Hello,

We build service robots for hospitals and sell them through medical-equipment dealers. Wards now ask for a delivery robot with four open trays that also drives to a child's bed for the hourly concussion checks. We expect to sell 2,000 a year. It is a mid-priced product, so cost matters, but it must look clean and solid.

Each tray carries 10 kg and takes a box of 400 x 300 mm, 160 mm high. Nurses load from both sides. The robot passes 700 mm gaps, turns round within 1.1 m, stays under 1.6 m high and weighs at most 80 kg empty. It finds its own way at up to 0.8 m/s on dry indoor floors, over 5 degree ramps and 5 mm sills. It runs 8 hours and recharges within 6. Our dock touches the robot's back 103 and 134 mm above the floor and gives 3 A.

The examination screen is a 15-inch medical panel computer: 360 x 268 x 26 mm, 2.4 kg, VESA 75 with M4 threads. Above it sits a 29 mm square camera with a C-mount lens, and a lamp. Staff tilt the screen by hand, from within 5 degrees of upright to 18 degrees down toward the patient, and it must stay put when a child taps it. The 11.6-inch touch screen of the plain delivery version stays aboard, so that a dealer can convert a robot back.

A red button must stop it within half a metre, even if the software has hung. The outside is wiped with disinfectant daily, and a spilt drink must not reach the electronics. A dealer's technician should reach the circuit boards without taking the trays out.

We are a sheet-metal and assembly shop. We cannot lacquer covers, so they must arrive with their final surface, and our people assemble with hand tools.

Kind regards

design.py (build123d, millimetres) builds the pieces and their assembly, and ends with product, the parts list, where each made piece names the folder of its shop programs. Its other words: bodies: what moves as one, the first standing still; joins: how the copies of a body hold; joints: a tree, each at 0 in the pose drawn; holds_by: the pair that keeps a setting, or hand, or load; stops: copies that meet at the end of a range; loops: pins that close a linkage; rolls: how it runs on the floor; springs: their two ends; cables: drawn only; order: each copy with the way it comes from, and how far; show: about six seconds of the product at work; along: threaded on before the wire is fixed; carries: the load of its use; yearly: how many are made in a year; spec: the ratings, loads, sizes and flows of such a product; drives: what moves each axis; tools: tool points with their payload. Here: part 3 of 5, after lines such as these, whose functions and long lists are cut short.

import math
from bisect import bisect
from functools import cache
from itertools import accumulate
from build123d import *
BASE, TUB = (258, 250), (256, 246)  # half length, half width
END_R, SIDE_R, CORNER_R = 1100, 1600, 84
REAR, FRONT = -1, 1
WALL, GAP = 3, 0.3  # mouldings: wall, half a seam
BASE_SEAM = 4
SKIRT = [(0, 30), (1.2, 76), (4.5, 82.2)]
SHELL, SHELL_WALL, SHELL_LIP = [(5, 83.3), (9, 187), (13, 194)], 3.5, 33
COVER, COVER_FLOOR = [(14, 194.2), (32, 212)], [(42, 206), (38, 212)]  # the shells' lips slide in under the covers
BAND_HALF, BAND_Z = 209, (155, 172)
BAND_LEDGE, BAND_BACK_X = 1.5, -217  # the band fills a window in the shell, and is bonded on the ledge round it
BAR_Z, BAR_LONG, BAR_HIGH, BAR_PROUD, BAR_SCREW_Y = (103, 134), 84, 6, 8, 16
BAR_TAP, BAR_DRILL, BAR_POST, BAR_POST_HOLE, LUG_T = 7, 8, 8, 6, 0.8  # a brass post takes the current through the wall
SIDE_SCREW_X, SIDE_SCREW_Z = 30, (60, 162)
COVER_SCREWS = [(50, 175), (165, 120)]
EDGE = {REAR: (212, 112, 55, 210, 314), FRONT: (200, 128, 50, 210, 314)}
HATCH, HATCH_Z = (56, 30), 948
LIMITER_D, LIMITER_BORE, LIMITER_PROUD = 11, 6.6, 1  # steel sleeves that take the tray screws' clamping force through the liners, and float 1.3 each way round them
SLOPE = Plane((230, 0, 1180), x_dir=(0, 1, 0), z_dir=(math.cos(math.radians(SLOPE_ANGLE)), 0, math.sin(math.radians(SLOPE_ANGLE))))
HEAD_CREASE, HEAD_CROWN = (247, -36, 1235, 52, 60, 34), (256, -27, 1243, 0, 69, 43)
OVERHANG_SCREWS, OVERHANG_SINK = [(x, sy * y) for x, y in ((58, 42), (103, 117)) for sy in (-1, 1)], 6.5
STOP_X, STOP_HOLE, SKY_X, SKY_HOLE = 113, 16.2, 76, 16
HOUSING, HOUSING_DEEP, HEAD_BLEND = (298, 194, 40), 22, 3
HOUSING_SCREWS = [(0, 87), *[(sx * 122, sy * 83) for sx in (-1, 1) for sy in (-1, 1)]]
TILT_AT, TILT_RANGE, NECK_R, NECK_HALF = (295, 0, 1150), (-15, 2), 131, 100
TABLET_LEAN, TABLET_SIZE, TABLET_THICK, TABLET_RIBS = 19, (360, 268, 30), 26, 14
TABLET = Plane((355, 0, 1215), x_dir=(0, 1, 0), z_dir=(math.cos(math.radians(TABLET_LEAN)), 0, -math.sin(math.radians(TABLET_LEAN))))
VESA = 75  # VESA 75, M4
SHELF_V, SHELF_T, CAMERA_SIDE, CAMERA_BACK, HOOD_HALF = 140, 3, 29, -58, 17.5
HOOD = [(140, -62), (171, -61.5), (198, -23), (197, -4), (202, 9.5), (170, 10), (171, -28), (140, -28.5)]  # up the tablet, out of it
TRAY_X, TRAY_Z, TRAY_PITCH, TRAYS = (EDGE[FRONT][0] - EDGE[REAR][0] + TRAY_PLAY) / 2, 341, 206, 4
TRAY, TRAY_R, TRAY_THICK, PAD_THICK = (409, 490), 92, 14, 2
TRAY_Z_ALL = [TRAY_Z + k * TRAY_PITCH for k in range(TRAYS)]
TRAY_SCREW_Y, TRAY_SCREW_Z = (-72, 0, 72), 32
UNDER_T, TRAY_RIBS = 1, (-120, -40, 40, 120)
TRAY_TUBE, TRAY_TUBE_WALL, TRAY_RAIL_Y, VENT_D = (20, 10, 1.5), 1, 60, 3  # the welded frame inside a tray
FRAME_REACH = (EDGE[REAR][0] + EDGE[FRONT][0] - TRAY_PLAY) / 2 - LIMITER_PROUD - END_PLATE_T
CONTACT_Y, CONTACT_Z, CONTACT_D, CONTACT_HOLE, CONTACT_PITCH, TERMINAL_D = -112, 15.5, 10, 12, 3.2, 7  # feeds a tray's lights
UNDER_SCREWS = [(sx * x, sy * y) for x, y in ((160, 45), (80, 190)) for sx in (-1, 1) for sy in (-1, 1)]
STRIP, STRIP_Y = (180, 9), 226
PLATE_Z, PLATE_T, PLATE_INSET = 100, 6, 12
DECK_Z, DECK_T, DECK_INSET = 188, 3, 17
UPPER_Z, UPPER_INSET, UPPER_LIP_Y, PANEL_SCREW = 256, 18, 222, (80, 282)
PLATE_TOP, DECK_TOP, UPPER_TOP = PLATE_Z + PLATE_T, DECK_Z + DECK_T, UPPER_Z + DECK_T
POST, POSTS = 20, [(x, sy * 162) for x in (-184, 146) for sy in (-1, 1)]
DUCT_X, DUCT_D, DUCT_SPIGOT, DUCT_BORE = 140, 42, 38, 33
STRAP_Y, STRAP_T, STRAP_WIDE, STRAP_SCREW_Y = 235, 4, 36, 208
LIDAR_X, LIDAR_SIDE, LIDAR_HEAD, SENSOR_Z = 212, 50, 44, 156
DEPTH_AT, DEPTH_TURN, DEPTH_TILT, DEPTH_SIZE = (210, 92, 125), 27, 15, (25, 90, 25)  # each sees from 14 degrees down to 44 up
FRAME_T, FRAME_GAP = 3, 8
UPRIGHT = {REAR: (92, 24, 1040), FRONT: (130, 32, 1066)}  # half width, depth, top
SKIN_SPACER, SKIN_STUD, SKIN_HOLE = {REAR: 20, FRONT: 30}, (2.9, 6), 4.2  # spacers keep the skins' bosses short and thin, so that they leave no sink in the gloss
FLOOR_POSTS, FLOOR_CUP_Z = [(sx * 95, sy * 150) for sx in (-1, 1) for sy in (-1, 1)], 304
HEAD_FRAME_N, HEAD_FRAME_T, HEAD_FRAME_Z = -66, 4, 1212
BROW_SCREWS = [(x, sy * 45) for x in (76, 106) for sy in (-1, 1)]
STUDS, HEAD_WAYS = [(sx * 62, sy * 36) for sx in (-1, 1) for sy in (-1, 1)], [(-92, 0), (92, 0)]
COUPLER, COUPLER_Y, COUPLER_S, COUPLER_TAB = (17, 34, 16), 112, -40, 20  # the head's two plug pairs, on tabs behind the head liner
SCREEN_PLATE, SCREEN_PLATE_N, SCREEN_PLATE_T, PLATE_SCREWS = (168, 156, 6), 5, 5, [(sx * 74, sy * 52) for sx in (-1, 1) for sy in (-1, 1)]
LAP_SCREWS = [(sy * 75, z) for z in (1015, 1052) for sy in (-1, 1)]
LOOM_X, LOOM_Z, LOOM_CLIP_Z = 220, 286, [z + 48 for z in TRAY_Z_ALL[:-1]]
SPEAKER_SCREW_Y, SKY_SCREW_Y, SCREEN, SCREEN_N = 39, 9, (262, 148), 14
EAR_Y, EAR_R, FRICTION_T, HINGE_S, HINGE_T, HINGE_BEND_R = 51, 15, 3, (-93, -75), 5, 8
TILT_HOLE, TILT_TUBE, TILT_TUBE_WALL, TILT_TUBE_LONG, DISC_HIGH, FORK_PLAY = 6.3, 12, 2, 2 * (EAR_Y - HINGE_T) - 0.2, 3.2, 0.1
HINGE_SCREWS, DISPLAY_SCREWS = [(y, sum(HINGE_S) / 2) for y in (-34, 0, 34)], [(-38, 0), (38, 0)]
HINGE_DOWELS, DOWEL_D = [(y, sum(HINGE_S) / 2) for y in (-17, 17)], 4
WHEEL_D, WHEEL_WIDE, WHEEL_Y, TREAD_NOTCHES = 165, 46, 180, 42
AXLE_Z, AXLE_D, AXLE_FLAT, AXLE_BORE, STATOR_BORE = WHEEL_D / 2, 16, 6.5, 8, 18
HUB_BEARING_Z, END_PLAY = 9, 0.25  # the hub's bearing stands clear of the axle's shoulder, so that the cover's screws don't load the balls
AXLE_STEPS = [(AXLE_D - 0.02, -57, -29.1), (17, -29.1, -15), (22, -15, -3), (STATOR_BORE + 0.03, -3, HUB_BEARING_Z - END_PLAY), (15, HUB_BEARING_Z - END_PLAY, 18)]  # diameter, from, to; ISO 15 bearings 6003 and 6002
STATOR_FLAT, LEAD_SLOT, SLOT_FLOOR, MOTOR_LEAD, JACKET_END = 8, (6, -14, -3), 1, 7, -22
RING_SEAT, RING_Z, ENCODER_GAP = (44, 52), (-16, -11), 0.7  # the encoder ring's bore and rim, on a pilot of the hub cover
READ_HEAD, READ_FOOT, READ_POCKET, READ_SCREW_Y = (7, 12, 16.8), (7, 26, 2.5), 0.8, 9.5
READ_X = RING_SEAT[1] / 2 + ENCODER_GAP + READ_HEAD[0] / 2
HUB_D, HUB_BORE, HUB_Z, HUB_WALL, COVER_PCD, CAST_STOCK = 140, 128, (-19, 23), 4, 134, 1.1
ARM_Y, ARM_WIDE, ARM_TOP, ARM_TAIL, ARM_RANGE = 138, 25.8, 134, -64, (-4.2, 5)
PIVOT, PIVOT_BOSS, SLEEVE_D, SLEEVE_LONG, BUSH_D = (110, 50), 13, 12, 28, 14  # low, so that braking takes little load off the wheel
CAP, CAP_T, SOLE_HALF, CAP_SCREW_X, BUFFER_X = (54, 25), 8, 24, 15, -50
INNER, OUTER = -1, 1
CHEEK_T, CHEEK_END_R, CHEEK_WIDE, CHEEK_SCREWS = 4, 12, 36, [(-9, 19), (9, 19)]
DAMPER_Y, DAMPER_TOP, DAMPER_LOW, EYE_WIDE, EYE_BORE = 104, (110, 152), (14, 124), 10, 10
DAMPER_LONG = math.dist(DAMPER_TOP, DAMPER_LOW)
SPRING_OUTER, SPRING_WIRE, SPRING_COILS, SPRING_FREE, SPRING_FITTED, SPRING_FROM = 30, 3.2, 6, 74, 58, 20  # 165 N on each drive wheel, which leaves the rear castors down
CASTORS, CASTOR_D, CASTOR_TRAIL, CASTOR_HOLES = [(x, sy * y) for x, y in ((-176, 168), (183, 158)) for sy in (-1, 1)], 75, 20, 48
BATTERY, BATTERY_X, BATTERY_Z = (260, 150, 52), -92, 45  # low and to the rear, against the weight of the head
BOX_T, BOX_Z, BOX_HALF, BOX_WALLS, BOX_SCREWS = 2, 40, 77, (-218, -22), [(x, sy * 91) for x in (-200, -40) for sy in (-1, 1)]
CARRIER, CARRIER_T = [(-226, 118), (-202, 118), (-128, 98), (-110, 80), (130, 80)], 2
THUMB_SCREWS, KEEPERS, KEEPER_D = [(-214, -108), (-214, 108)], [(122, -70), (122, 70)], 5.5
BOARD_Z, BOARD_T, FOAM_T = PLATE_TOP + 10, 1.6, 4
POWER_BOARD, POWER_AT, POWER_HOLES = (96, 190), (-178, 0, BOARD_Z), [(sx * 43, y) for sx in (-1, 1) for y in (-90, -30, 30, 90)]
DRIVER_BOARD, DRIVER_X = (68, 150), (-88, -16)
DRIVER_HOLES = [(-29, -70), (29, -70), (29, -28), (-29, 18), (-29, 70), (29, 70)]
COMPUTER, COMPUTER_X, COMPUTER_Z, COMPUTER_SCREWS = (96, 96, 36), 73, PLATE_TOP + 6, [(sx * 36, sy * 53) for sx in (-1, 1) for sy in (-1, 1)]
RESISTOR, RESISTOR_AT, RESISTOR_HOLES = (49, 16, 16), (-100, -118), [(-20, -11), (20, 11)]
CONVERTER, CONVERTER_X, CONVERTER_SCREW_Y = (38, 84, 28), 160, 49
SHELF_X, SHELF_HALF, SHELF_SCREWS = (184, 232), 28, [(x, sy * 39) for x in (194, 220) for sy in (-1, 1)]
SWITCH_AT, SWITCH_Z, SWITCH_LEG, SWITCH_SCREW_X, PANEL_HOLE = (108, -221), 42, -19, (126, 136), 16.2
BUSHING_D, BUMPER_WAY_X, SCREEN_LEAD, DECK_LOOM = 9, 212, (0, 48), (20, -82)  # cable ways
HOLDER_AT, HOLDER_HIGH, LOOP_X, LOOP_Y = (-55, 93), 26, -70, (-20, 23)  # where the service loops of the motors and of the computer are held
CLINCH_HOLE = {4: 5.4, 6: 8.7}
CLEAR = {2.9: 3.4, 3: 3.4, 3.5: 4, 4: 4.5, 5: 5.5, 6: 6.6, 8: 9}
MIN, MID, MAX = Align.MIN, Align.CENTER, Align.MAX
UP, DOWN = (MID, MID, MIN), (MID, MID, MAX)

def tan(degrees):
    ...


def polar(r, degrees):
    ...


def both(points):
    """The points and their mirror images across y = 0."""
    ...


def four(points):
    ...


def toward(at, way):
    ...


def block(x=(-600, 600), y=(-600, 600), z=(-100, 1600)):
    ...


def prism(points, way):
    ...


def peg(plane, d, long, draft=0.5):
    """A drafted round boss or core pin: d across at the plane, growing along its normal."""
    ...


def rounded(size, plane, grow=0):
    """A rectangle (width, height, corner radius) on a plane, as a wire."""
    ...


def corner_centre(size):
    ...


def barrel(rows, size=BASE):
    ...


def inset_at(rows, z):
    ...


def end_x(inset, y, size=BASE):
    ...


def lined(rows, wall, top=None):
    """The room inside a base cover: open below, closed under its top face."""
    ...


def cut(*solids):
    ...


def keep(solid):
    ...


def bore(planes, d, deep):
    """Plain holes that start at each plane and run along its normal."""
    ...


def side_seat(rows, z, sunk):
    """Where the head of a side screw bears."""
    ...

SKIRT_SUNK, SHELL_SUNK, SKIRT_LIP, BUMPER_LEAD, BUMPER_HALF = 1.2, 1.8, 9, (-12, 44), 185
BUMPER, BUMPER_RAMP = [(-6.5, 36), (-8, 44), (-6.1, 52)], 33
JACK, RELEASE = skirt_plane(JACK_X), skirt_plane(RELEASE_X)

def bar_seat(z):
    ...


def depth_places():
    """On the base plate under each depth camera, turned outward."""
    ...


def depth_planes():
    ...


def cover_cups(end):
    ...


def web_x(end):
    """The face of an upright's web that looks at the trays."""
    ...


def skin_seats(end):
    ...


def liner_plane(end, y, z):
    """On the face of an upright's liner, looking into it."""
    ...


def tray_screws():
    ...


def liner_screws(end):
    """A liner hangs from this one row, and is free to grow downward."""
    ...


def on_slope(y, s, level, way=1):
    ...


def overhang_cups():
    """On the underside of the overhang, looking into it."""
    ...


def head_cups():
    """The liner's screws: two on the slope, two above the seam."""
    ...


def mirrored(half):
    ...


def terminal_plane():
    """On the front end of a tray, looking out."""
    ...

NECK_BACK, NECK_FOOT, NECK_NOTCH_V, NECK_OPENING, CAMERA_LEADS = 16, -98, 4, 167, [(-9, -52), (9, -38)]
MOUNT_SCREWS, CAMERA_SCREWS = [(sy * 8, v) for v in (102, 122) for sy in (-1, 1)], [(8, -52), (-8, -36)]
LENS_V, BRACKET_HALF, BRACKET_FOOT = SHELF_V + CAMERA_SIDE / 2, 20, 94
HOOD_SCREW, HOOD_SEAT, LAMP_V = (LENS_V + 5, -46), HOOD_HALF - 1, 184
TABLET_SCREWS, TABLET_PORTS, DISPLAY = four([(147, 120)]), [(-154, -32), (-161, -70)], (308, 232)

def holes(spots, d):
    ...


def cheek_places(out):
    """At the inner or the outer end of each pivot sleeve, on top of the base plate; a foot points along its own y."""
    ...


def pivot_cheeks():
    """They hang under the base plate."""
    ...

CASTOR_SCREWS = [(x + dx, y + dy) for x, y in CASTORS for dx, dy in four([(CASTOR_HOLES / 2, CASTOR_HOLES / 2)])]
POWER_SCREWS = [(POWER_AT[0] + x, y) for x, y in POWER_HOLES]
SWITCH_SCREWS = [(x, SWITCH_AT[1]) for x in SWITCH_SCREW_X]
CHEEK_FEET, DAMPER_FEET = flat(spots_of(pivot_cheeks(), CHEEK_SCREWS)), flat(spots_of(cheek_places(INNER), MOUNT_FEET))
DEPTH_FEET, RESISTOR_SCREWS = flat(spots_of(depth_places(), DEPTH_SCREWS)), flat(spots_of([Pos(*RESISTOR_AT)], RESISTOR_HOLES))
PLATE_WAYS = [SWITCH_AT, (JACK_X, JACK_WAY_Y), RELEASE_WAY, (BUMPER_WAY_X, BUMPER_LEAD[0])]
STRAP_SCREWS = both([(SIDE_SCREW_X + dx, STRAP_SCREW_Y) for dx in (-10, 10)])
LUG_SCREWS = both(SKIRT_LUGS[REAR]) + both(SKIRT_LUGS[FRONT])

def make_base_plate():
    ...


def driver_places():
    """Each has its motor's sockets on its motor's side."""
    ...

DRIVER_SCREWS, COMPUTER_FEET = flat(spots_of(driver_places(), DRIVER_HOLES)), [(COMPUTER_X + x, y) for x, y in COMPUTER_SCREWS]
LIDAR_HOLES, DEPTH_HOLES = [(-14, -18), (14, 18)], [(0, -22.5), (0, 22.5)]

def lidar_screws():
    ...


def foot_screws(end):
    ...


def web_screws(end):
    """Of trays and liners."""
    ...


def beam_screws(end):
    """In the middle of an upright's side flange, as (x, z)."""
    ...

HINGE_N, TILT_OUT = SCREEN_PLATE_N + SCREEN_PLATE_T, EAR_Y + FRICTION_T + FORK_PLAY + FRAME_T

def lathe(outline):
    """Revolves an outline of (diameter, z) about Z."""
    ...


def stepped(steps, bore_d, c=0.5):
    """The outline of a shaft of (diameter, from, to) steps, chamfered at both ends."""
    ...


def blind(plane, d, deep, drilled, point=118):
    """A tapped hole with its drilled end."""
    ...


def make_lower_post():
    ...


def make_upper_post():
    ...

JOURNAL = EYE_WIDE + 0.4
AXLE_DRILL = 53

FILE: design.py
def make_axle():
    """Fixed and hollow; one flat for the cap, one for the stator, and a slot where the lead leaves the bore."""
    start, (slot, slot_from, slot_to) = AXLE_STEPS[0][1], LEAD_SLOT
    with BuildPart() as axle:
        lathe(stepped(AXLE_STEPS, 0))
        cut(peg(Plane.XY.offset(start), AXLE_BORE, AXLE_DRILL, 0), Solid.make_cone(AXLE_BORE / 2, 0, AXLE_BORE / 2 / tan(70), Plane.XY.offset(start + AXLE_DRILL)))
        cut(block((AXLE_FLAT, 20), (-20, 20), (start - 1, AXLE_STEPS[0][2])), block((STATOR_FLAT, 20), (-20, 20), AXLE_STEPS[3][1:]))
        with BuildSketch(Plane.YZ.offset(SLOT_FLOOR)):
            with Locations((0, (slot_from + slot_to) / 2)):
                SlotOverall(slot_to - slot_from, slot, rotation=90)
        extrude(amount=15, mode=Mode.SUBTRACT)
    return axle.part


TIGHT = 0.02  # N7 seats: the outer rings turn with the load


def hub_outline(stock=0):
    """The cup that carries tyre, magnets and the outer bearing; with stock, its casting."""
    (z0, z1), floor, lean = HUB_Z, HUB_Z[1] - HUB_WALL, 2 * tan(0.5)
    rim = [(HUB_D, z1), (HUB_D + (z1 - z0 + stock) * lean, z0 - stock)]
    if stock:
        return [(0, z1), *rim, (HUB_BORE - stock, z0 - stock), (HUB_BORE - 1.8, 16), (HUB_BORE - 6, floor), (42, floor), (41, 9), (32 - stock / 2, 9), (31.3 - stock / 2, 18 - stock / 2), (27.5, 18 - stock / 2), (27, 19.5), (0, 19.5)]
    return [(0, z1), *rim, (HUB_BORE + 1, z0), (HUB_BORE, z0 + 0.5), (HUB_BORE, 15), (HUB_BORE - 1.8, 15), (HUB_BORE - 1.8, 16), (HUB_BORE - 6, floor), (42, floor), (41, 9), (33, 9), (32 - TIGHT, 9.5), (32 - TIGHT, 18), (27.4, 18), (27, 19.5), (0, 19.5)]


def cover_outline(stock=0):
    """The side cover with its spigot, the encoder ring's pilot and the inner bearing's seat; with stock, its casting."""
    z0, face, pilot, (shoulder, top) = HUB_Z[0] - HUB_WALL, HUB_Z[0], RING_SEAT[0] - 0.04, RING_Z
    back, floor = [(26, -27), (42, -27), (45, z0), (HUB_D, z0)], [(121, face + 3), (120, face), (48, face)]
    if stock:
        return [*back, (HUB_D + 0.1, face + stock), (HUB_BORE + stock, face + stock), (HUB_BORE + stock - 0.1, face + 3), *floor, (47.5, shoulder + stock / 2), (pilot + stock, shoulder + stock / 2), (pilot + stock - 0.3, top),
                (35 - stock / 2, top), (34.3 - stock / 2, -25 + stock / 2), (26, -25 + stock / 2)]
    return [*back, (HUB_D + 0.1, face), (HUB_BORE - 0.03, face), (HUB_BORE - 0.03, face + 2.5), (HUB_BORE - 1, face + 3), *floor, (47.75, shoulder), (pilot, shoulder), (pilot, top - 0.5), (pilot - 1, top),
            (36, top), (35 - TIGHT, top - 0.5), (35 - TIGHT, -25), (26, -25)]


COVER_HOLES, HUB_TAP, HUB_DRILL = [polar(COVER_PCD / 2, 60 * k + 30) for k in range(6)], 9, 11


def make_hub():
    with BuildPart() as hub:
        lathe(hub_outline())
        for x, y in COVER_HOLES:
            blind(Plane((x, y, HUB_Z[0])), 3, HUB_TAP, HUB_DRILL)
    return hub.part


def make_hub_cover():
    with BuildPart() as cover:
        lathe(cover_outline())
        bore([Plane((x, y, HUB_Z[0] - HUB_WALL)) for x, y in COVER_HOLES], CLEAR[3], HUB_WALL + 1)
    return cover.part


def make_tyre():
    half = WHEEL_WIDE / 2
    with BuildPart() as tyre:
        with BuildSketch(Plane.XZ):
            Polygon((HUB_D / 2 + 2 * half * tan(0.5), -half), (WHEEL_D / 2, -half), (WHEEL_D / 2, half), (HUB_D / 2, half), align=None)
            fillet(vertices().group_by(Axis.X)[-1], 4)
        revolve(axis=Axis.Z)
        for way in (-1, 1):
            with BuildSketch(Plane.XY.offset(way * half)):
                with PolarLocations(WHEEL_D / 2, TREAD_NOTCHES, start_angle=180 / TREAD_NOTCHES):
                    Rectangle(12, 4.5)
            extrude(amount=-way * 12, mode=Mode.SUBTRACT)
    return tyre.part


ARM_SOLE, ARM_HEEL, ARM_KNEE = AXLE_Z - AXLE_FLAT + 0.2, PLATE_TOP + 4 + 11.7, 24
ARM_HOLE, CAP_TAP, CAP_DRILL = (48, 91, 20), 19, 24


def arm_outline():
    half = SOLE_HALF
    over, tip, under = (Vector(PIVOT) + Vector(polar(PIVOT_BOSS, angle)) for angle in (50, -35, -118))
    with BuildSketch() as outline:
        with BuildLine():
            Polyline(over, (ARM_KNEE, ARM_TOP), (ARM_TAIL, ARM_TOP), (ARM_TAIL, ARM_HEEL), (-half - 6, ARM_HEEL), (-half, ARM_SOLE), (-AXLE_D / 2, ARM_SOLE), (-AXLE_D / 2, AXLE_Z))
            RadiusArc((-AXLE_D / 2, AXLE_Z), (AXLE_D / 2, AXLE_Z), AXLE_D / 2)
            Polyline((AXLE_D / 2, AXLE_Z), (AXLE_D / 2, ARM_SOLE), (half + 8, ARM_SOLE), under)
            ThreePointArc(under, tip, over)
        make_face()
        fillet([v for v in vertices() if round(v.X) in (-half - 6, half + 8, ARM_KNEE)], 7)
        fillet(vertices().group_by(Axis.X)[0], 3)
    return outline.sketch


def make_swing_arm():
    """Lies flat: its x is forward, its y is up."""
    with BuildPart() as arm:
        with BuildSketch():
            add(arm_outline())
            holes([PIVOT], BUSH_D)
            holes([DAMPER_LOW], 6)
            holes([ARM_HOLE[:2]], ARM_HOLE[2])
        extrude(amount=ARM_WIDE / 2, both=True)
        chamfer([e for e in arm.edges().filter_by(GeomType.CIRCLE) if abs(e.radius - BUSH_D / 2) < 1e-6 and e.is_closed], 0.3)
        for sx in (-1, 1):
            blind(toward((sx * CAP_SCREW_X, ARM_SOLE, 0), (0, 1, 0)), 8, CAP_TAP, CAP_DRILL)
    return arm.part


def make_spring():
    with BuildPart() as spring:
        lathe([(SPRING_OUTER, 0), (SPRING_OUTER, SPRING_FITTED), (SPRING_OUTER - 2 * SPRING_WIRE, SPRING_FITTED), (SPRING_OUTER - 2 * SPRING_WIRE, 0)])
    return spring.part


# ======== Circuit boards ========
def make_board(size, spots, corner=3):
    with BuildPart() as board:
        with BuildSketch():
            RectangleRounded(*size, corner)
            if spots:
                holes(spots, 3.2)
        extrude(amount=BOARD_T)
    return board.part


def make_power_board():
    return make_board(POWER_BOARD, POWER_HOLES)


def make_motor_driver():
    return make_board(DRIVER_BOARD, DRIVER_HOLES)


def make_light_strip():
    return make_board(STRIP, [], 1)


# ======== Standard parts ========
HEADS = {"ISO4762": {3: (5.5, 3, 2.5), 4: (7, 4, 3), 5: (8.5, 5, 4), 6: (10, 6, 5), 8: (13, 8, 6)},  # head across, head high, key
         "ISO7380": {3: (5.7, 1.65, 2), 4: (7.6, 2.2, 2.5), 5: (9.5, 2.75, 3), 6: (10.5, 3.3, 4)},
         "ISO10642": {6: (13.44, 3.72, 4)}, "ISO7050": {2.9: (5.5, 1.3, 1.5)},
         "TAPPING": {2.9: (5.5, 2.4, 2), 3.5: (6.6, 2.9, 2.5)}}

@cache
def screw(name):
    kind, size = name.split()
    d, long = (float(v) for v in size.lstrip("M").split("x"))
    across, high, key = HEADS[kind][d]
    head = {"ISO4762": [(d, 0), (across, 0), (across, 0.9 * high), (across - 0.2 * high, high), (0, high)],
            "ISO7380": [(d, 0), (across, 0), (across, 0.15 * high), (0.88 * across, 0.45 * high), (0.5 * across, high), (0, high)],
            **dict.fromkeys(("ISO10642", "ISO7050"), [(d, -high), (across, 0), (0, 0)]),
            "TAPPING": [(d, 0), (across, 0), (across, 0.55 * high), (0.65 * across, high), (0, high)]}[kind]
    tip = [(0.2 * d, -long), (d, 0.8 * d - long)] if kind in ("TAPPING", "ISO7050") else [(0.8 * d, -long), (d, 0.1 * d - long)]
    with BuildPart() as part:
        lathe([(0, -long), *tip, *head])
        with BuildSketch(Plane.XY.offset(head[-1][1])):
            RegularPolygon(key / 2, 6, major_radius=False)
        extrude(amount=-0.55 * high, mode=Mode.SUBTRACT)
    return part.part


@cache
def ring(inner, outer, long, start=0):
    with BuildPart() as part:
        lathe([(inner, start), (outer, start), (outer, start + long), (inner, start + long)])
    return part.part


@cache
def turned(*outline):
    with BuildPart() as part:
        lathe(outline)
    return part.part


@cache
def nut(d, flats, high, collar=0):
    with BuildPart() as part:
        with BuildSketch():
            RegularPolygon(flats / 2, 6, major_radius=False)
        extrude(amount=high)
        if collar:
            Cylinder(0.46 * flats, high + collar, align=UP)
        Hole(d / 2)
    return part.part


def make_bushing(grip, collar=12):
    """Four barbed fingers snap behind a sheet of that thickness."""
    body, barb, behind = BUSHING_D - 0.2, BUSHING_D + 0.7, -grip - 0.2
    with BuildPart() as bushing:
        lathe([(7.2, behind - 2.4), (8, behind - 2.4), (barb, behind - 0.4), (barb, behind), (body, behind), (body, 0), (collar, 0), (collar, 1.5), (8, 1.5), (7.2, 1)])
        with BuildSketch():
            Rectangle(12, 1.5)
            Rectangle(1.5, 12)
        extrude(amount=-grip - 3, mode=Mode.SUBTRACT)
    return bushing.part


def make_clinch_nut(d):
    across, high = {4: (7.9, 2), 6: (11, 4)}[d]
    return turned((d, -0.9), (CLINCH_HOLE[d], -0.9), (CLINCH_HOLE[d], 0), (across, 0), (across, high), (d, high))


def make_lead_sleeve():
    """Lines the axle's bore as far as the lead's jacket goes; behind its collar it is a press fit in the bore's mouth."""
    start, inner, outer = AXLE_STEPS[0][1], MOTOR_LEAD + 0.1, AXLE_BORE - 0.1
    return turned((inner, start - 2), (11, start - 2), (11, start), (AXLE_BORE + 0.3, start), (AXLE_BORE + 0.3, start + 6), (outer, start + 8), (outer, JACKET_END), (inner, JACKET_END))


def make_limiter():
    """All that stands out of the liner is chamfer, which leads the tray in."""
    return turned(*stepped([(LIMITER_D, -LIMITER_PROUD, FRAME_GAP)], LIMITER_BORE, LIMITER_PROUD))


def make_tray_contact():
    """Snaps into the upright's web and stands through the liner. Its two round-nosed plungers, one for the terminal's centre and one for its ring, are drawn pressed in by 1 mm of their 2."""
    face, tip = FRAME_GAP - 0.6, web_x(FRONT) - TRAY_X - terminal_plane().origin.X
    tail, plunger = make_bushing(FRAME_T, CONTACT_D), turned((0, face), (2.4, face), (2.4, tip - 0.8), (1.8, tip - 0.3), (0.8, tip), (0, tip))
    with BuildPart() as contact:
        add(tail)
        Cylinder(CONTACT_D / 2, face, align=UP)
        Cylinder(3, FRAME_T + 2.6, align=DOWN)
        with Locations((0, 0), (CONTACT_PITCH, 0)):
            add(plunger)
    return contact.part


def make_tray_terminal():
    """Its two poles are a centre and a ring round it, so that it needs no clocking."""
    d, gap = TERMINAL_D, (CONTACT_PITCH - 0.2, CONTACT_PITCH + 0.6)
    return turned((0, -3.6), (d - 0.6, -3.6), (d, -3.2), (d, -0.8), (d + 2, -0.8), (d + 2, 0), (gap[1], 0), (gap[1], -0.2), (gap[0], -0.2), (gap[0], 0), (0, 0))


def make_loom_clip():
    """Holds the loom's cables side by side, off the sheet."""
    rise = CLIP_RISE
    with BuildPart() as clip:
        add(block((0, rise + 4), (-18, 12), (-6, 6)))
        add(block((0, 1.5), (-23, 17), (-6, 6)))
        cut(block((rise - 2.1, rise + 2.1), (-14.5, 8.5)))
    return clip.part


def make_hex_spacer(flats, long, stud, socket):
    """stud and socket: thread and length, at its foot and at its top."""
    with BuildPart() as spacer:
        with BuildSketch():
            RegularPolygon(flats / 2, 6, major_radius=False)
        extrude(amount=long)
        Cylinder(stud[0] / 2, stud[1], align=DOWN)
        bore([toward((0, 0, long), (0, 0, -1))], *socket)
    return spacer.part


SPACERS = {"Floor spacer": (7, FLOOR_CUP_Z - UPPER_TOP, (4, 6), (4, 10)), "Bar post": (4.7, BAR_POST, (3, 6), (3, 6)),
           "Rear skin spacer": (6, SKIN_SPACER[REAR], SKIN_STUD, (3, 8)), "Front skin spacer": (6, SKIN_SPACER[FRONT], SKIN_STUD, (3, 8))}
LUG_LONG, HOLDER_BORE = 14, MOTOR_LEAD + 0.2


def make_ring_lug():
    with BuildPart() as lug:
        with BuildSketch():
            Circle(3)
            Rectangle(LUG_LONG, 3, align=(MIN, MID))
            Circle(1.6, mode=Mode.SUBTRACT)
        extrude(amount=LUG_T)
        add(peg(toward((LUG_LONG - 6, 0, 2), (1, 0, 0)), 3.6, 6, 0))
    return lug.part


def make_lead_holder():
    """A slit ring on a post, for a motor's lead."""
    with BuildPart() as holder:
        lathe([(0, -6), (4, -6), (4, 0), (10, 0), (10, 3), (7, 3), (7, HOLDER_HIGH - HOLDER_BORE / 2), (0, HOLDER_HIGH - HOLDER_BORE / 2)])
        with BuildSketch(Plane.YZ):
            with Locations((0, HOLDER_HIGH)):
                Circle(HOLDER_BORE / 2 + 2)
                Circle(HOLDER_BORE / 2, mode=Mode.SUBTRACT)
                Rectangle(2, HOLDER_BORE, align=(MID, MIN), mode=Mode.SUBTRACT)
        extrude(amount=4, both=True)
    return holder.part


def make_stator():
    """27 teeth on a spider, with Hall sensors and a thermistor; keyed on the axle's flat. A pocket locates the encoder's head."""
    with BuildPart() as stator:
        lathe([(0, -3), (30, -3), (30, 0), (76, 0), (76, -11), (80, -14), (104, -14), (108, -11), (115, -11), (115, 11), (108, 11), (104, 14), (80, 14), (76, 11), (76, 4), (30, 4), (30, 8), (0, 8)])
        with BuildSketch(Plane.XY.offset(-15)):
            with PolarLocations(51, 27):
                Rectangle(16, 2)
            Circle(STATOR_BORE / 2)
            with Locations((STATOR_FLAT, 0)):
                Rectangle(4, 20, align=(MIN, MID), mode=Mode.SUBTRACT)
        extrude(amount=30, mode=Mode.SUBTRACT)
        with BuildSketch():
            with Locations((READ_X, 0)):
                RectangleRounded(READ_FOOT[0] + 0.1, READ_FOOT[1] + 0.1, 2)
        extrude(amount=READ_POCKET, mode=Mode.SUBTRACT)
        bore(read_screws(), 3, 4)
    return stator.part


def read_screws():
    return [Plane((READ_X, sy * READ_SCREW_Y, READ_POCKET)) for sy in (-1, 1)]


def make_encoder_head():
    with BuildPart() as head:
        cased(READ_HEAD, 2)
        cased(READ_FOOT, 2)
        bore([Plane((0, sy * READ_SCREW_Y, 0)) for sy in (-1, 1)], CLEAR[3], READ_FOOT[2])
    return head.part


def make_magnet_ring():
    with BuildPart() as rotor:
        lathe([(116, -13), (HUB_BORE - 0.05, -13), (HUB_BORE - 0.05, 15), (116, 15)])
        with BuildSketch(Plane.XY.offset(-13)):
            with PolarLocations(58, 30):
                Rectangle(5, 1)
        extrude(amount=28, mode=Mode.SUBTRACT)
    return rotor.part


def cased(size, r=3, z=0):
    """A closed case that stands on z."""
    add(Solid.extrude(Face(rounded((size[0], size[1], r), Plane.XY.offset(z))), (0, 0, size[2])))


@cache
def case(size, r=2):
    with BuildPart() as part:
        cased(size, r)
    return part.part


def make_castor_plate():
    with BuildPart() as plate:
        cased((62, 62, 3), 6, -3)
        lathe([(0, -3), (44, -3), (44, -9), (10, -9), (10, -14.2), (16, -14.2), (16, -17), (0, -17)])
        bore([Plane((x, y, -3)) for x, y in four([(CASTOR_HOLES / 2, CASTOR_HOLES / 2)])], CLEAR[6], 3)
    return plate.part


def make_castor_fork():
    axle = (-CASTOR_TRAIL, CASTOR_D / 2 - PLATE_Z)
    with BuildPart() as fork:
        lathe([(10.1, -9), (44, -9), (44, -14), (10.1, -14)])
        for y in (13, -15.5):
            with BuildSketch(Plane.XZ.offset(-y)):
                Polygon((15, -13), (-15, -13), (axle[0] - 9, axle[1] + 2), (axle[0] + 8, axle[1] - 4), align=None)
                with Locations(axle):
                    Circle(9.5)
            extrude(amount=-2.5)
        add(peg(toward((axle[0], -17, axle[1]), (0, 1, 0)), 8, 34, 0))
    return fork.part


def make_damper_body():
    """Along z from its eye; the eye's axis is y."""
    with BuildPart() as body:
        lathe([(0, 6), (9, 6), (9, SPRING_FROM - 4), (30, SPRING_FROM - 4), (30, SPRING_FROM), (17, SPRING_FROM), (17, 60), (6.1, 60), (6.1, 52), (13, 52), (13, 28), (0, 28)])
        Cylinder(8.2, EYE_WIDE, rotation=(90, 0, 0))
        Cylinder(EYE_BORE / 2, 20, rotation=(90, 0, 0), mode=Mode.SUBTRACT)
    return body.part


SPRING_TO = SPRING_FROM + SPRING_FITTED


def make_damper_rod():
    with BuildPart() as rod:
        lathe([(0, 38), (12.9, 38), (12.9, 44), (6, 44), (6, SPRING_TO - 2), (20, SPRING_TO - 2), (20, SPRING_TO + 7), (9, SPRING_TO + 7), (9, DAMPER_LONG - 6), (0, DAMPER_LONG - 6)])
        with Locations((0, 0, DAMPER_LONG)):
            Cylinder(8.2, EYE_WIDE, rotation=(90, 0, 0))
            Cylinder(EYE_BORE / 2, 20, rotation=(90, 0, 0), mode=Mode.SUBTRACT)
    return rod.part


def make_computer():
    with BuildPart() as computer:
        cased(COMPUTER, 5)
        cased((84, 116, 2), 4)
        bore([Plane((x, y, 0)) for x, y in COMPUTER_SCREWS], CLEAR[3], 2)
        with BuildSketch(Plane.XY.offset(COMPUTER[2])):  # fan and fins
            Circle(28)
            Circle(10, mode=Mode.SUBTRACT)
            with Locations((-38, 0), (38, 0)), GridLocations(1, 8, 1, 10):
                Rectangle(14, 4)
        extrude(amount=-8, mode=Mode.SUBTRACT)
    return computer.part


def make_converter():
    with BuildPart() as converter:
        cased(CONVERTER)
        cased((20, 2 * CONVERTER_SCREW_Y + 12, 3))
        bore([Plane((0, sy * CONVERTER_SCREW_Y, 0)) for sy in (-1, 1)], CLEAR[4], 3)
    return converter.part


def make_brake_resistor():
    with BuildPart() as resistor:
        cased(RESISTOR, 1)
        cased((RESISTOR[0], 29, 2.5), 1)
        bore([Plane((x, y, 0)) for x, y in RESISTOR_HOLES], CLEAR[3], 2.5)
    return resistor.part


CUT_OUT = (20, 9, 5)
CUT_OUT_Z = PLATE_TOP + RESISTOR[2] + CUT_OUT[2] / 2


def make_cut_out():
    """Its spring clip straddles the brake resistor."""
    with BuildPart() as cut_out:
        add(block((-6, 6), (-RESISTOR[1] / 2 - 0.6, RESISTOR[1] / 2 + 0.6), (-11, 0.6)))
        cut(block(y=(-RESISTOR[1] / 2, RESISTOR[1] / 2), z=(-20, 0)))
        cased(CUT_OUT, 1)
    return cut_out.part


def make_lidar():
    with BuildPart() as lidar:
        cased((LIDAR_SIDE, LIDAR_SIDE, 36), 4)
        lathe([(0, 36), (LIDAR_HEAD, 36), (LIDAR_HEAD, 60), (LIDAR_HEAD - 4, 84), (LIDAR_HEAD - 8, 87), (0, 87)])
        bore([Plane((x, y, 0)) for x, y in LIDAR_HOLES], 3, 7)
    return lidar.part


def make_depth_camera():
    with BuildPart() as camera:
        cased(DEPTH_SIZE)
        bore([toward((DEPTH_SIZE[0] / 2, y, DEPTH_SIZE[2] / 2), (-1, 0, 0)) for y in (-30, -10, 20)], 9, 1.5)
        bore([Plane((x, y, 0)) for x, y in DEPTH_HOLES], 3, 7)
    return camera.part


def make_bumper():
    """Gives 6 mm, and runs out in a ramp on each corner of the skirt."""
    ramp = Vector(corner_centre(BASE)) + Vector(polar(CORNER_R + 0.5, BUMPER_RAMP))
    with BuildPart() as bumper:
        add(barrel(BUMPER))
        cut(barrel(SKIRT))
        keep(prism([(x, y, 0) for y, x in mirrored([(BUMPER_HALF, 200), *((y, ramp.X + (ramp.Y - y) * tan(BUMPER_RAMP)) for y in (BUMPER_HALF, 100))])], (0, 0, 100)))
    return bumper.part


def make_light_tape():
    with BuildPart() as tape:
        add(lined(SHELL, SHELL_WALL, WALL))
        cut(lined(SHELL, SHELL_WALL + 2, WALL))
        keep(block((BAND_BACK_X + 2, -300), z=(BAND_Z[0] + 1, BAND_Z[1] - 1)))
    return tape.part


def make_speaker():
    with BuildPart() as speaker:
        lathe([(0, 9), (20, 9), (56, 0), (66, 0), (66, 2), (62, 2), (38, 13), (38, 21), (0, 21)])
        with BuildSketch():
            SlotOverall(2 * SPEAKER_SCREW_Y + 10, 12)
            Circle(30, mode=Mode.SUBTRACT)
            holes([(-SPEAKER_SCREW_Y, 0), (SPEAKER_SCREW_Y, 0)], CLEAR[3])
        extrude(amount=2)
    return speaker.part


def make_ceiling_camera():
    with BuildPart() as camera:
        cased((24, 28, 14))
        Cylinder(7, 26, align=UP)
        bore([Plane((0, sy * SKY_SCREW_Y, 0)) for sy in (-1, 1)], 3, 7)
    return camera.part


def make_display_computer():
    with BuildPart() as computer:
        cased((100, 60, 22), 4, -22)
        bore([toward((y, s, 0), (0, 0, -1)) for y, s in DISPLAY_SCREWS], 3, 7)
    return computer.part


def make_stock_screen():
    with BuildPart() as screen:
        cased((*SCREEN, 7), 4)
        for y in (-20, 20):  # its mounting tape
            add(block((y - 8, y + 8), (-60, 35), (HINGE_N - SCREEN_N, 0)))
    return screen.part


def make_pupil_camera():
    """In the frame of the tablet, with its C-mount lens."""
    half, front = CAMERA_SIDE / 2, CAMERA_BACK + 30
    with BuildPart() as camera:
        add(block((-half, half), (SHELF_V, SHELF_V + CAMERA_SIDE), (CAMERA_BACK, front)))
        with Locations((0, LENS_V, 0)):
            lathe([(0, front), (26, front), (26, -20), (28.6, -20), (28.6, -11), (27, -11), (27, -8), (28.6, -8), (28.6, 1), (27, 1), (27, 4), (28.6, 4), (28.6, 13), (25, 13), (22, 10), (0, 11)])
        bore([toward((y, SHELF_V, n), (0, 1, 0)) for y, n in CAMERA_SCREWS], 3, 6)
        bore([toward((y, SHELF_V, n), (0, 1, 0)) for y, n in CAMERA_LEADS], 5, 6)
        bore([toward((sy * half, *HOOD_SCREW), (-sy, 0, 0)) for sy in (-1, 1)], 3, 6)
    return camera.part


def make_usb_plug(size):
    with BuildPart() as plug:
        cased(size, 2, -size[2])
        Box(12, 5.04, 7, align=UP)  # the shell, gripped by the socket's springs
    return plug.part


# ======== Where each copy stands; of a pair, the right one (-y) comes first ========
SIDES, ENDS, HERE = (-1, 1), (REAR, FRONT), [Location()]
X, Y, Z = Vector(1, 0, 0), Vector(0, 1, 0), Vector(0, 0, 1)


def facing(points, way):
    """Places whose z points that way: a screw's head does."""
    return [toward(point, way).location for point in points]


def at_height(spots, z, way=Z):
    return facing([(x, y, z) for x, y in spots], way)


def across(x, y, z, out):
    """One on each side, its z pointing outward (1) or inward (-1)."""
    return [toward((x, sy * y, z), Y * sy * out).location for sy in SIDES]


def sloped(spots, level, way=1):
    return [on_slope(y, s, level, way).location for y, s in spots]


def on_tablet(points, way):
    return [TABLET.location * place for place in facing(points, way)]


def seated(planes, deep):
    """Screws at the bottom of their recesses."""
    return [plane.offset(deep).reverse().location for plane in planes]


HUBS = [Plane((0, sy * WHEEL_Y, AXLE_Z), x_dir=-Z, z_dir=Y * sy).location for sy in SIDES]
DAMPER_WAY = Vector(DAMPER_LOW[0] - DAMPER_TOP[0], 0, DAMPER_LOW[1] - DAMPER_TOP[1]).normalized()
DAMPERS = [Plane((DAMPER_TOP[0], sy * DAMPER_Y, DAMPER_TOP[1]), x_dir=Y * sy, z_dir=DAMPER_WAY).location * Rot(0, 0, 90 * sy) for sy in SIDES]
TRAY_PLACES = [Pos(TRAY_X, 0, z) for z in TRAY_Z_ALL]
CASTOR_AXLES = [toward((x - CASTOR_TRAIL, y, CASTOR_D / 2), Y).location for x, y in CASTORS]
CHEEK_IN, CHEEK_OUT, EYE_IN = ARM_Y - SLEEVE_LONG / 2 - CHEEK_T, ARM_Y + SLEEVE_LONG / 2 + CHEEK_T, DAMPER_Y - JOURNAL / 2
STOP_Z, SPLITTER_Z, CLIP_RISE = HEAD_CROWN[2], 305, LOOM_X - web_x(FRONT) - FRAME_T
DECK_CLIPS = [((*DECK_LOOM, DECK_Z), X), ((SWITCH_AT[0], -170, DECK_Z), Y), *(((LOOP_X, y, DECK_Z), X) for y in LOOP_Y), ((0, 52, DECK_Z), X)]  # place, way of the leads
TRAY_HALVES = [place * Rot(0, 0, turn) for place in TRAY_PLACES for turn in (180, 0)]
BAR_WASHERS = facing([(0.02 - end_x(inset_at(SHELL, z + 3.5) + SHELL_WALL, BAR_SCREW_Y + 1.5), sy * BAR_SCREW_Y, z) for z in BAR_Z for sy in SIDES], X)
BAR_POSTS = [Plane((bar_seat(z), 0, z), x_dir=Z - Y, z_dir=X).location for z in BAR_Z]
SKIN_SPACERS = {end: seated(skin_seats(end), SKIN_SPACER[end]) for end in ENDS}


def on_flanges(end, out):
    """At the beams' screws, on the outside of the beams (1) or the inside of the upright's flanges (-1)."""
    return [place for x, z in beam_screws(end) for place in across(x, UPRIGHT[end][0] + out * FRAME_T, z, out)]


def behind_web(end, spots, deep=FRAME_T):
    return facing([(end * (web_x(end) + deep), y, z) for y, z in spots], X * end)


CLINCHED = {  # nut: the sheets that it is pressed into
    "Small clinch nut": {"Sensor deck": at_height(four(COVER_SCREWS), DECK_Z, -Z), "Upper deck": at_height(FLOOR_POSTS, UPPER_Z, -Z),
                         "Rear upright": behind_web(REAR, web_screws(REAR)), "Front upright": behind_web(FRONT, web_screws(FRONT))},
    "Large clinch nut": {"Sensor deck": at_height(both([(BUFFER_X, ARM_Y)]), DECK_TOP), "Upper deck": at_height(foot_screws(REAR) + foot_screws(FRONT), UPPER_Z, -Z),
                         "Rear upright": on_flanges(REAR, -1), "Front upright": on_flanges(FRONT, -1),
                         "Head frame": behind_web(FRONT, LAP_SCREWS, FRAME_T + HEAD_FRAME_T), "Tilt bracket": across(TILT_AT[0], TILT_OUT, TILT_AT[2], 1)[:1]}}

PLACES = {
    **{name: [place for places in hosts.values() for place in places] for name, hosts in CLINCHED.items()},
    **dict.fromkeys(("Battery tray", "Right tub beam", "Left tub beam", "Sensor shelf", "Rear skirt", "Front skirt", "Bumper", "Rear shell", "Front shell", "Sensor window", "Light band", "Light tape",
                     "Rear left inlay", "Rear right inlay", "Front left inlay", "Front right inlay", "Rear cover", "Front cover", "Rear skin", "Front skin", "Floor liner",
                     "Rear liner", "Front liner", "Head liner", "Head frame", "Head skin", "Adapter"), HERE),
    **dict.fromkeys(("Axle", "Lead sleeve", "Stator", "Magnet ring", "Encoder ring", "Hub", "Hub cover", "Tyre"), HUBS),
    **dict.fromkeys(("Cover bearing inner", "Cover bearing outer"), [hub * Pos(0, 0, AXLE_STEPS[1][2] - 10) for hub in HUBS]),
    **dict.fromkeys(("Hub bearing inner", "Hub bearing outer"), [hub * Pos(0, 0, HUB_BEARING_Z) for hub in HUBS]),
    **dict.fromkeys(("Damper body", "Damper rod", "Spring seat", "Lock ring"), DAMPERS),
    **dict.fromkeys(("Castor plate", "Castor fork"), [Pos(x, y, PLATE_Z) for x, y in CASTORS]),
    **dict.fromkeys(("Castor wheel", "Castor tyre"), CASTOR_AXLES),
    **dict.fromkeys(("Screen housing", "Hinge bracket"), [SLOPE.location]),
    **dict.fromkeys(("Tilt bracket", "Neck", "Tablet", "Camera bracket", "Camera hood", "Pupil camera"), [TABLET.location]),
    # chassis and running gear
    "Base plate": [Pos(0, 0, PLATE_Z)],
    "Lower post": [Pos(x, y, PLATE_TOP) for x, y in POSTS],
    "Upper post": [Pos(x, y, DECK_TOP) for x, y in POSTS],
    "Post foot screw": at_height(POSTS, PLATE_Z + 0.03, -Z),
    "Post screw": at_height(POSTS, UPPER_TOP),
    "Castor screw": at_height(CASTOR_SCREWS, PLATE_Z - 3, -Z),
    "Pivot cheek": pivot_cheeks(),
    "Damper bracket": cheek_places(INNER),
    "Cheek screw": at_height(CHEEK_FEET, PLATE_Z - CHEEK_T, -Z) + at_height(DAMPER_FEET, PLATE_TOP + CHEEK_T),
    "Pivot sleeve": across(PIVOT[0], ARM_Y - SLEEVE_LONG / 2, PIVOT[1], 1),
    "Pivot bolt": across(PIVOT[0], CHEEK_IN, PIVOT[1], -1),
    "Damper bolt": across(DAMPER_TOP[0], EYE_IN - 1.6, DAMPER_TOP[1], -1),
    "Damper screw": across(DAMPER_LOW[0], EYE_IN - 1.6, DAMPER_LOW[1], -1),
    "Lock nut": across(PIVOT[0], CHEEK_OUT, PIVOT[1], 1) + across(DAMPER_TOP[0], CHEEK_IN + CHEEK_T, DAMPER_TOP[1], 1),
    "Upper washer": across(DAMPER_TOP[0], EYE_IN, DAMPER_TOP[1], -1),
    "Lower washer": across(DAMPER_LOW[0], EYE_IN, DAMPER_LOW[1], -1),
    "Upper sleeve": across(DAMPER_TOP[0], CHEEK_IN, DAMPER_TOP[1], -1),
    "Lower sleeve": across(DAMPER_LOW[0], ARM_Y - ARM_WIDE / 2, DAMPER_LOW[1], -1),
    "Swing arm": [Pos(0, sy * ARM_Y) * Rot(90, 0, 0) for sy in SIDES],
    "Bush": [place for out in (1, -1) for place in across(PIVOT[0], ARM_Y - out * ARM_WIDE / 2, PIVOT[1], out)],
    "Axle cap": [Pos(0, sy * ARM_Y, AXLE_Z - AXLE_FLAT - CAP_T) for sy in SIDES],
    "Cap screw": at_height(four([(CAP_SCREW_X, ARM_Y)]), AXLE_Z - AXLE_FLAT - CAP_T, -Z),
    "Spring": [place * Pos(0, 0, SPRING_FROM) for place in DAMPERS],
    "Rebound buffer": at_height(both([(BUFFER_X, ARM_Y)]), PLATE_TOP, -Z),
    "Bump buffer": at_height(both([(BUFFER_X, ARM_Y)]), DECK_Z),
    "Encoder head": [hub * Pos(READ_X, 0, READ_POCKET) * Rot(180, 0, 0) for hub in HUBS],
    "Encoder screw": [hub * place for place in seated(read_screws(), -READ_FOOT[2]) for hub in HUBS],
    "Hub screw": [hub * place for place in at_height(COVER_HOLES, HUB_Z[0] - HUB_WALL, -Z) for hub in HUBS],
    # battery, boards and sensors
    "Battery pad": [Pos(BATTERY_X, 0, z) for z in (BOX_Z + BOX_T, PLATE_Z - FOAM_T)],
    "Battery": [Pos(BATTERY_X, 0, BATTERY_Z)],
    "Box screw": at_height(BOX_SCREWS, PLATE_Z - BOX_T, -Z),
    "Board carrier": [Pos(0, 0, PLATE_TOP)],
    "Shoulder screw": at_height(KEEPERS, PLATE_TOP),
    "Thumb screw": at_height(THUMB_SCREWS, PLATE_TOP + CARRIER_T),
    "Power board": [Pos(*POWER_AT)],
    "Power standoff": at_height(POWER_SCREWS, PLATE_TOP),
    "Power screw": at_height(POWER_SCREWS, BOARD_Z + BOARD_T),
    "Motor driver": driver_places(),
    "Driver standoff": at_height(DRIVER_SCREWS, PLATE_TOP),
    "Driver screw": at_height(DRIVER_SCREWS, BOARD_Z + BOARD_T),
    "Computer": [Pos(COMPUTER_X, 0, COMPUTER_Z)],
    "Computer standoff": at_height(COMPUTER_FEET, PLATE_TOP),
    "Computer screw": at_height(COMPUTER_FEET, COMPUTER_Z + 2),
    "Brake resistor": [Pos(*RESISTOR_AT, PLATE_TOP)],
    "Resistor cut-out": [Pos(*RESISTOR_AT, PLATE_TOP + RESISTOR[2])],
    "Resistor screw": at_height(RESISTOR_SCREWS, PLATE_TOP + 2.5),
    "Converter": [Pos(CONVERTER_X, 0, PLATE_TOP)],
    "Converter screw": at_height(both([(CONVERTER_X, CONVERTER_SCREW_Y)]), PLATE_TOP + 3),
    "Shelf screw": at_height(SHELF_SCREWS + DEPTH_FEET, PLATE_TOP + BOX_T),
    "Sensor screw": at_height(lidar_screws(), SENSOR_Z - BOX_T, -Z) + [plane.location * place for place in at_height(DEPTH_HOLES, -BOX_T, -Z) for plane in depth_planes()],
    "Depth bracket": depth_places(),
    "Lidar": [Pos(LIDAR_X, 0, SENSOR_Z)],
    "Depth camera": [plane.location for plane in depth_planes()],
    "Switch bracket": [Pos(*SWITCH_AT, PLATE_Z)],
    "Plate bushing": at_height(PLATE_WAYS, PLATE_TOP),
    "Bracket screw": at_height(SWITCH_SCREWS, PLATE_Z - BOX_T, -Z),
    "Main switch": [Pos(*SWITCH_AT, SWITCH_Z)],
    "Charge socket": [JACK.location],
    "Socket nut": seated([JACK], -WALL - 0.06),
    "Push release": [RELEASE.location],
    "Lead holder": at_height(both([HOLDER_AT]), PLATE_TOP),
    "Panel nut": [Location((*SWITCH_AT, SWITCH_Z + BOX_T), 30)] + at_height([(STOP_X, 0)], STOP_Z - WALL - 0.06, -Z) + seated([RELEASE], -WALL - 0.06),
    "Sensor deck": [Pos(0, 0, DECK_Z)],
    "Side strap": [Location((SIDE_SCREW_X, sy * STRAP_Y, DECK_Z), 90 - 90 * sy) for sy in SIDES],
    "Strap screw": at_height(STRAP_SCREWS, DECK_TOP),
    "Cable duct": [Pos(DUCT_X, 0, DECK_TOP)],
    # base covers
    "Lug screw": at_height(LUG_SCREWS, PLATE_TOP),
    "Skirt screw": across(SIDE_SCREW_X, side_seat(SKIRT, SIDE_SCREW_Z[0], SKIRT_SUNK), SIDE_SCREW_Z[0], 1),
    "Side screw": across(SIDE_SCREW_X, side_seat(SHELL, SIDE_SCREW_Z[1], SHELL_SUNK), SIDE_SCREW_Z[1], 1),
    "Seam gasket": [Pos(BASE_SEAM, 0, DECK_TOP)],
    "Charging bar": [Location((bar_seat(z), 0, z - BAR_HIGH / 2), 180) for z in BAR_Z],
    "Bar washer": BAR_WASHERS,
    "Bar screw": [place * Pos(0, 0, 0.5) for place in BAR_WASHERS],
    "Bar post": BAR_POSTS,
    "Ring lug": [place * Pos(0, 0, BAR_POST) for place in BAR_POSTS],
    "Terminal washer": [place * Pos(0, 0, BAR_POST + LUG_T) for place in BAR_POSTS],
    "Terminal screw": [place * Pos(0, 0, BAR_POST + LUG_T + 0.5) for place in BAR_POSTS],
    "Cover screw": seated(cover_cups(REAR) + cover_cups(FRONT), COVER_FLOOR[0][1] - DECK_TOP - 2.5),
    # U-frame
    "Upper deck": [Pos(0, 0, UPPER_Z)],
    "Rear upright": [Location((-web_x(REAR), 0, 0), 180)],
    "Front upright": [Pos(web_x(FRONT), 0, 0)],
    "Foot screw": at_height(foot_screws(REAR) + foot_screws(FRONT), UPPER_TOP + FRAME_T),
    "Beam screw": on_flanges(REAR, 1) + on_flanges(FRONT, 1),
    "Tray contact": [Plane((web_x(FRONT), CONTACT_Y, z + CONTACT_Z), x_dir=Z, z_dir=-X).location for z in TRAY_Z_ALL],
    "Loom clip": [Pos(web_x(FRONT) + FRAME_T, 0, z) for z in LOOM_CLIP_Z],
    "Deck clip": [Plane(at, x_dir=-Z, z_dir=way).location for at, way in DECK_CLIPS],
    "Light splitter": [Pos(web_x(FRONT) + FRAME_T + 14.5, CONTACT_Y, SPLITTER_Z)],
    "Tub panel": [Rot(0, 0, 180), Location()],
    "Panel screw": [place for sx in ENDS for place in across(sx * PANEL_SCREW[0], UPPER_LIP_Y - DECK_T, PANEL_SCREW[1], -1)],
    "Rear skin spacer": SKIN_SPACERS[REAR],
    "Front skin spacer": SKIN_SPACERS[FRONT],
    "Skin screw": seated(skin_seats(REAR) + skin_seats(FRONT), -FRAME_T),
    "Floor spacer": at_height(FLOOR_POSTS, UPPER_TOP),
    "Floor screw": at_height(FLOOR_POSTS, FLOOR_CUP_Z + 2.5),

    "Liner screw": seated([liner_plane(end, y, z) for end in ENDS for y, z in liner_screws(end)] + head_cups()[1] + head_cups()[0], FRAME_GAP - 2.5),
    "Hatch": [Plane((EDGE[FRONT][0], 0, HATCH_Z), x_dir=Y, z_dir=X).location],
    "Hatch screw": seated([liner_plane(FRONT, 0, HATCH_Z)], FRAME_GAP - 2.5),
    "Lap screw": facing([(web_x(FRONT), y, z) for y, z in LAP_SCREWS], -X),
    "Brow screw": at_height(BROW_SCREWS, HEAD_FRAME_Z, -Z),
    "Overhang screw": seated(overhang_cups(), (OVERHANG_SINK - HEADS["ISO7050"][2.9][0]) / 2),
    "Speaker": sloped([(0, 0)], HEAD_FRAME_N + HEAD_FRAME_T),
    "Speaker screw": sloped([(sy * SPEAKER_SCREW_Y, 0) for sy in SIDES], HEAD_FRAME_N + HEAD_FRAME_T + 2),
    "Ceiling camera": [Pos(SKY_X, 0, HEAD_FRAME_Z + HEAD_FRAME_T)],
    "Ceiling screw": at_height(both([(SKY_X, SKY_SCREW_Y)]), HEAD_FRAME_Z, -Z),
    "Power coupler": sloped([(-COUPLER_Y, COUPLER_S)], HEAD_FRAME_N + HEAD_FRAME_T),
    "Network coupler": sloped([(COUPLER_Y, COUPLER_S)], HEAD_FRAME_N + HEAD_FRAME_T),
    "Stop button": [Pos(STOP_X, 0, STOP_Z)],
    # trays
    "Tray": TRAY_PLACES,
    "Tray underside": TRAY_PLACES,
    "Tray hoop": [half * Pos(0, 0, UNDER_T + TRAY_TUBE[1] / 2) for half in TRAY_HALVES],
    "Tray rail": [half * Pos(0, TRAY_RAIL_Y, UNDER_T + TRAY_TUBE[1] / 2) for half in TRAY_HALVES],
    "Tray end plate": [half * Plane.YZ.offset(FRAME_REACH).location * Pos(0, UNDER_T) for half in TRAY_HALVES],
    "Tray terminal": [place * terminal_plane().location for place in TRAY_PLACES],
    "Liner sleeve": [liner_plane(end, y, z).location for end in ENDS for y, z in tray_screws()],
    "Tray pad": [place * Pos(0, 0, TRAY_THICK) for place in TRAY_PLACES],
    "Tray light": [place * Rot(0, 0, turn) * Pos(0, WALL + 0.5 - TRAY[1] / 2, 0.1) * Rot(90, 0, 0) for place in TRAY_PLACES for turn in (0, 180)],
    "Light strip": [place * Rot(0, 0, turn) * Pos(0, -STRIP_Y, UNDER_T + 0.3 + STRIP[1] / 2) * Rot(90, 0, 0) for place in TRAY_PLACES for turn in (0, 180)],
    "Pan screw": [tray * place for tray in TRAY_PLACES for place in at_height(UNDER_SCREWS, 0, -Z)],
    "Tray shim": [Plane.YZ.location * Pos(0, z + TRAY_SCREW_Z, LIMITER_PROUD - EDGE[REAR][0]) for z in TRAY_Z_ALL],
    "Tray screw": [place for end in ENDS for place in facing([(TRAY_X + end * FRAME_REACH, y, z) for y, z in tray_screws()], X * -end)],
    # head
    "Screen plate": sloped([(0, 0)], SCREEN_PLATE_N),
    "Stud": sloped(STUDS, HEAD_FRAME_N + HEAD_FRAME_T),
    "Stud screw": sloped(STUDS, HINGE_N) + sloped(STUDS, HEAD_FRAME_N, -1),
    "Plate screw": sloped(PLATE_SCREWS, HINGE_N),
    "Screen bushing": sloped([SCREEN_LEAD], SCREEN_PLATE_N, -1),
    "Display computer": sloped([(0, 0)], SCREEN_PLATE_N),
    "Display screw": sloped(DISPLAY_SCREWS, HINGE_N),
    "Stock screen": sloped([(0, 2)], SCREEN_N),
    "Hinge screw": sloped(HINGE_SCREWS, SCREEN_PLATE_N, -1),
    "Hinge dowel": sloped(HINGE_DOWELS, SCREEN_PLATE_N),
    "Tilt tube": facing([(TILT_AT[0], -TILT_TUBE_LONG / 2, TILT_AT[2])], Y),
    "Housing screw": sloped(HOUSING_SCREWS, HOUSING_DEEP - WALL, -1),
    "Friction washer": across(TILT_AT[0], EAR_Y, TILT_AT[2], 1),
    "Disc spring": facing([(TILT_AT[0], TILT_OUT, TILT_AT[2])], Y),
    "Tilt bolt": facing([(TILT_AT[0], TILT_OUT + DISC_HIGH, TILT_AT[2])], Y),
    "VESA screw": on_tablet([(y, v, -WALL - FRAME_T) for y, v in four([(VESA / 2, VESA / 2)])], -Z),
    "Tablet glass": [TABLET.location * Pos(0, 0, TABLET_THICK - 1.5)],
    "Tablet screw": on_tablet([(y, v, 0) for y, v in TABLET_SCREWS], -Z),
    "Tablet plug": [TABLET.location * Pos(*TABLET_PORTS[0])],
    "Radio stick": [TABLET.location * Pos(*TABLET_PORTS[1])],
    "Mount screw": on_tablet([(y, v, -SHELF_T) for y, v in MOUNT_SCREWS], -Z),
    "Camera screw": on_tablet([(y, SHELF_V - SHELF_T, n) for y, n in CAMERA_SCREWS], -Y),
    "Camera plug": on_tablet([(y, SHELF_V, n) for y, n in CAMERA_LEADS], Y),
    "Hood screw": [place for sy in SIDES for place in on_tablet([(sy * HOOD_SEAT, *HOOD_SCREW)], X * sy)],
    "Pupil lamp": [TABLET.location * Pos(0, LAMP_V + 2, (HOOD[4][1] + HOOD[5][1]) / 2) * Rot(-0.9, 0, 0)],
}


def copies(name, piece):
    return [place * piece for place in PLACES[name]]


if __name__ == "__main__":
    assembly = Compound(children=[
        *copies("Base plate", make_base_plate()),  # Base plate
        *copies("Lower post", make_lower_post()),  # Lower post
        *copies("Upper post", make_upper_post()),  # Upper post
        *copies("Post foot screw", screw("ISO10642 M6x20")),  # Post foot screw
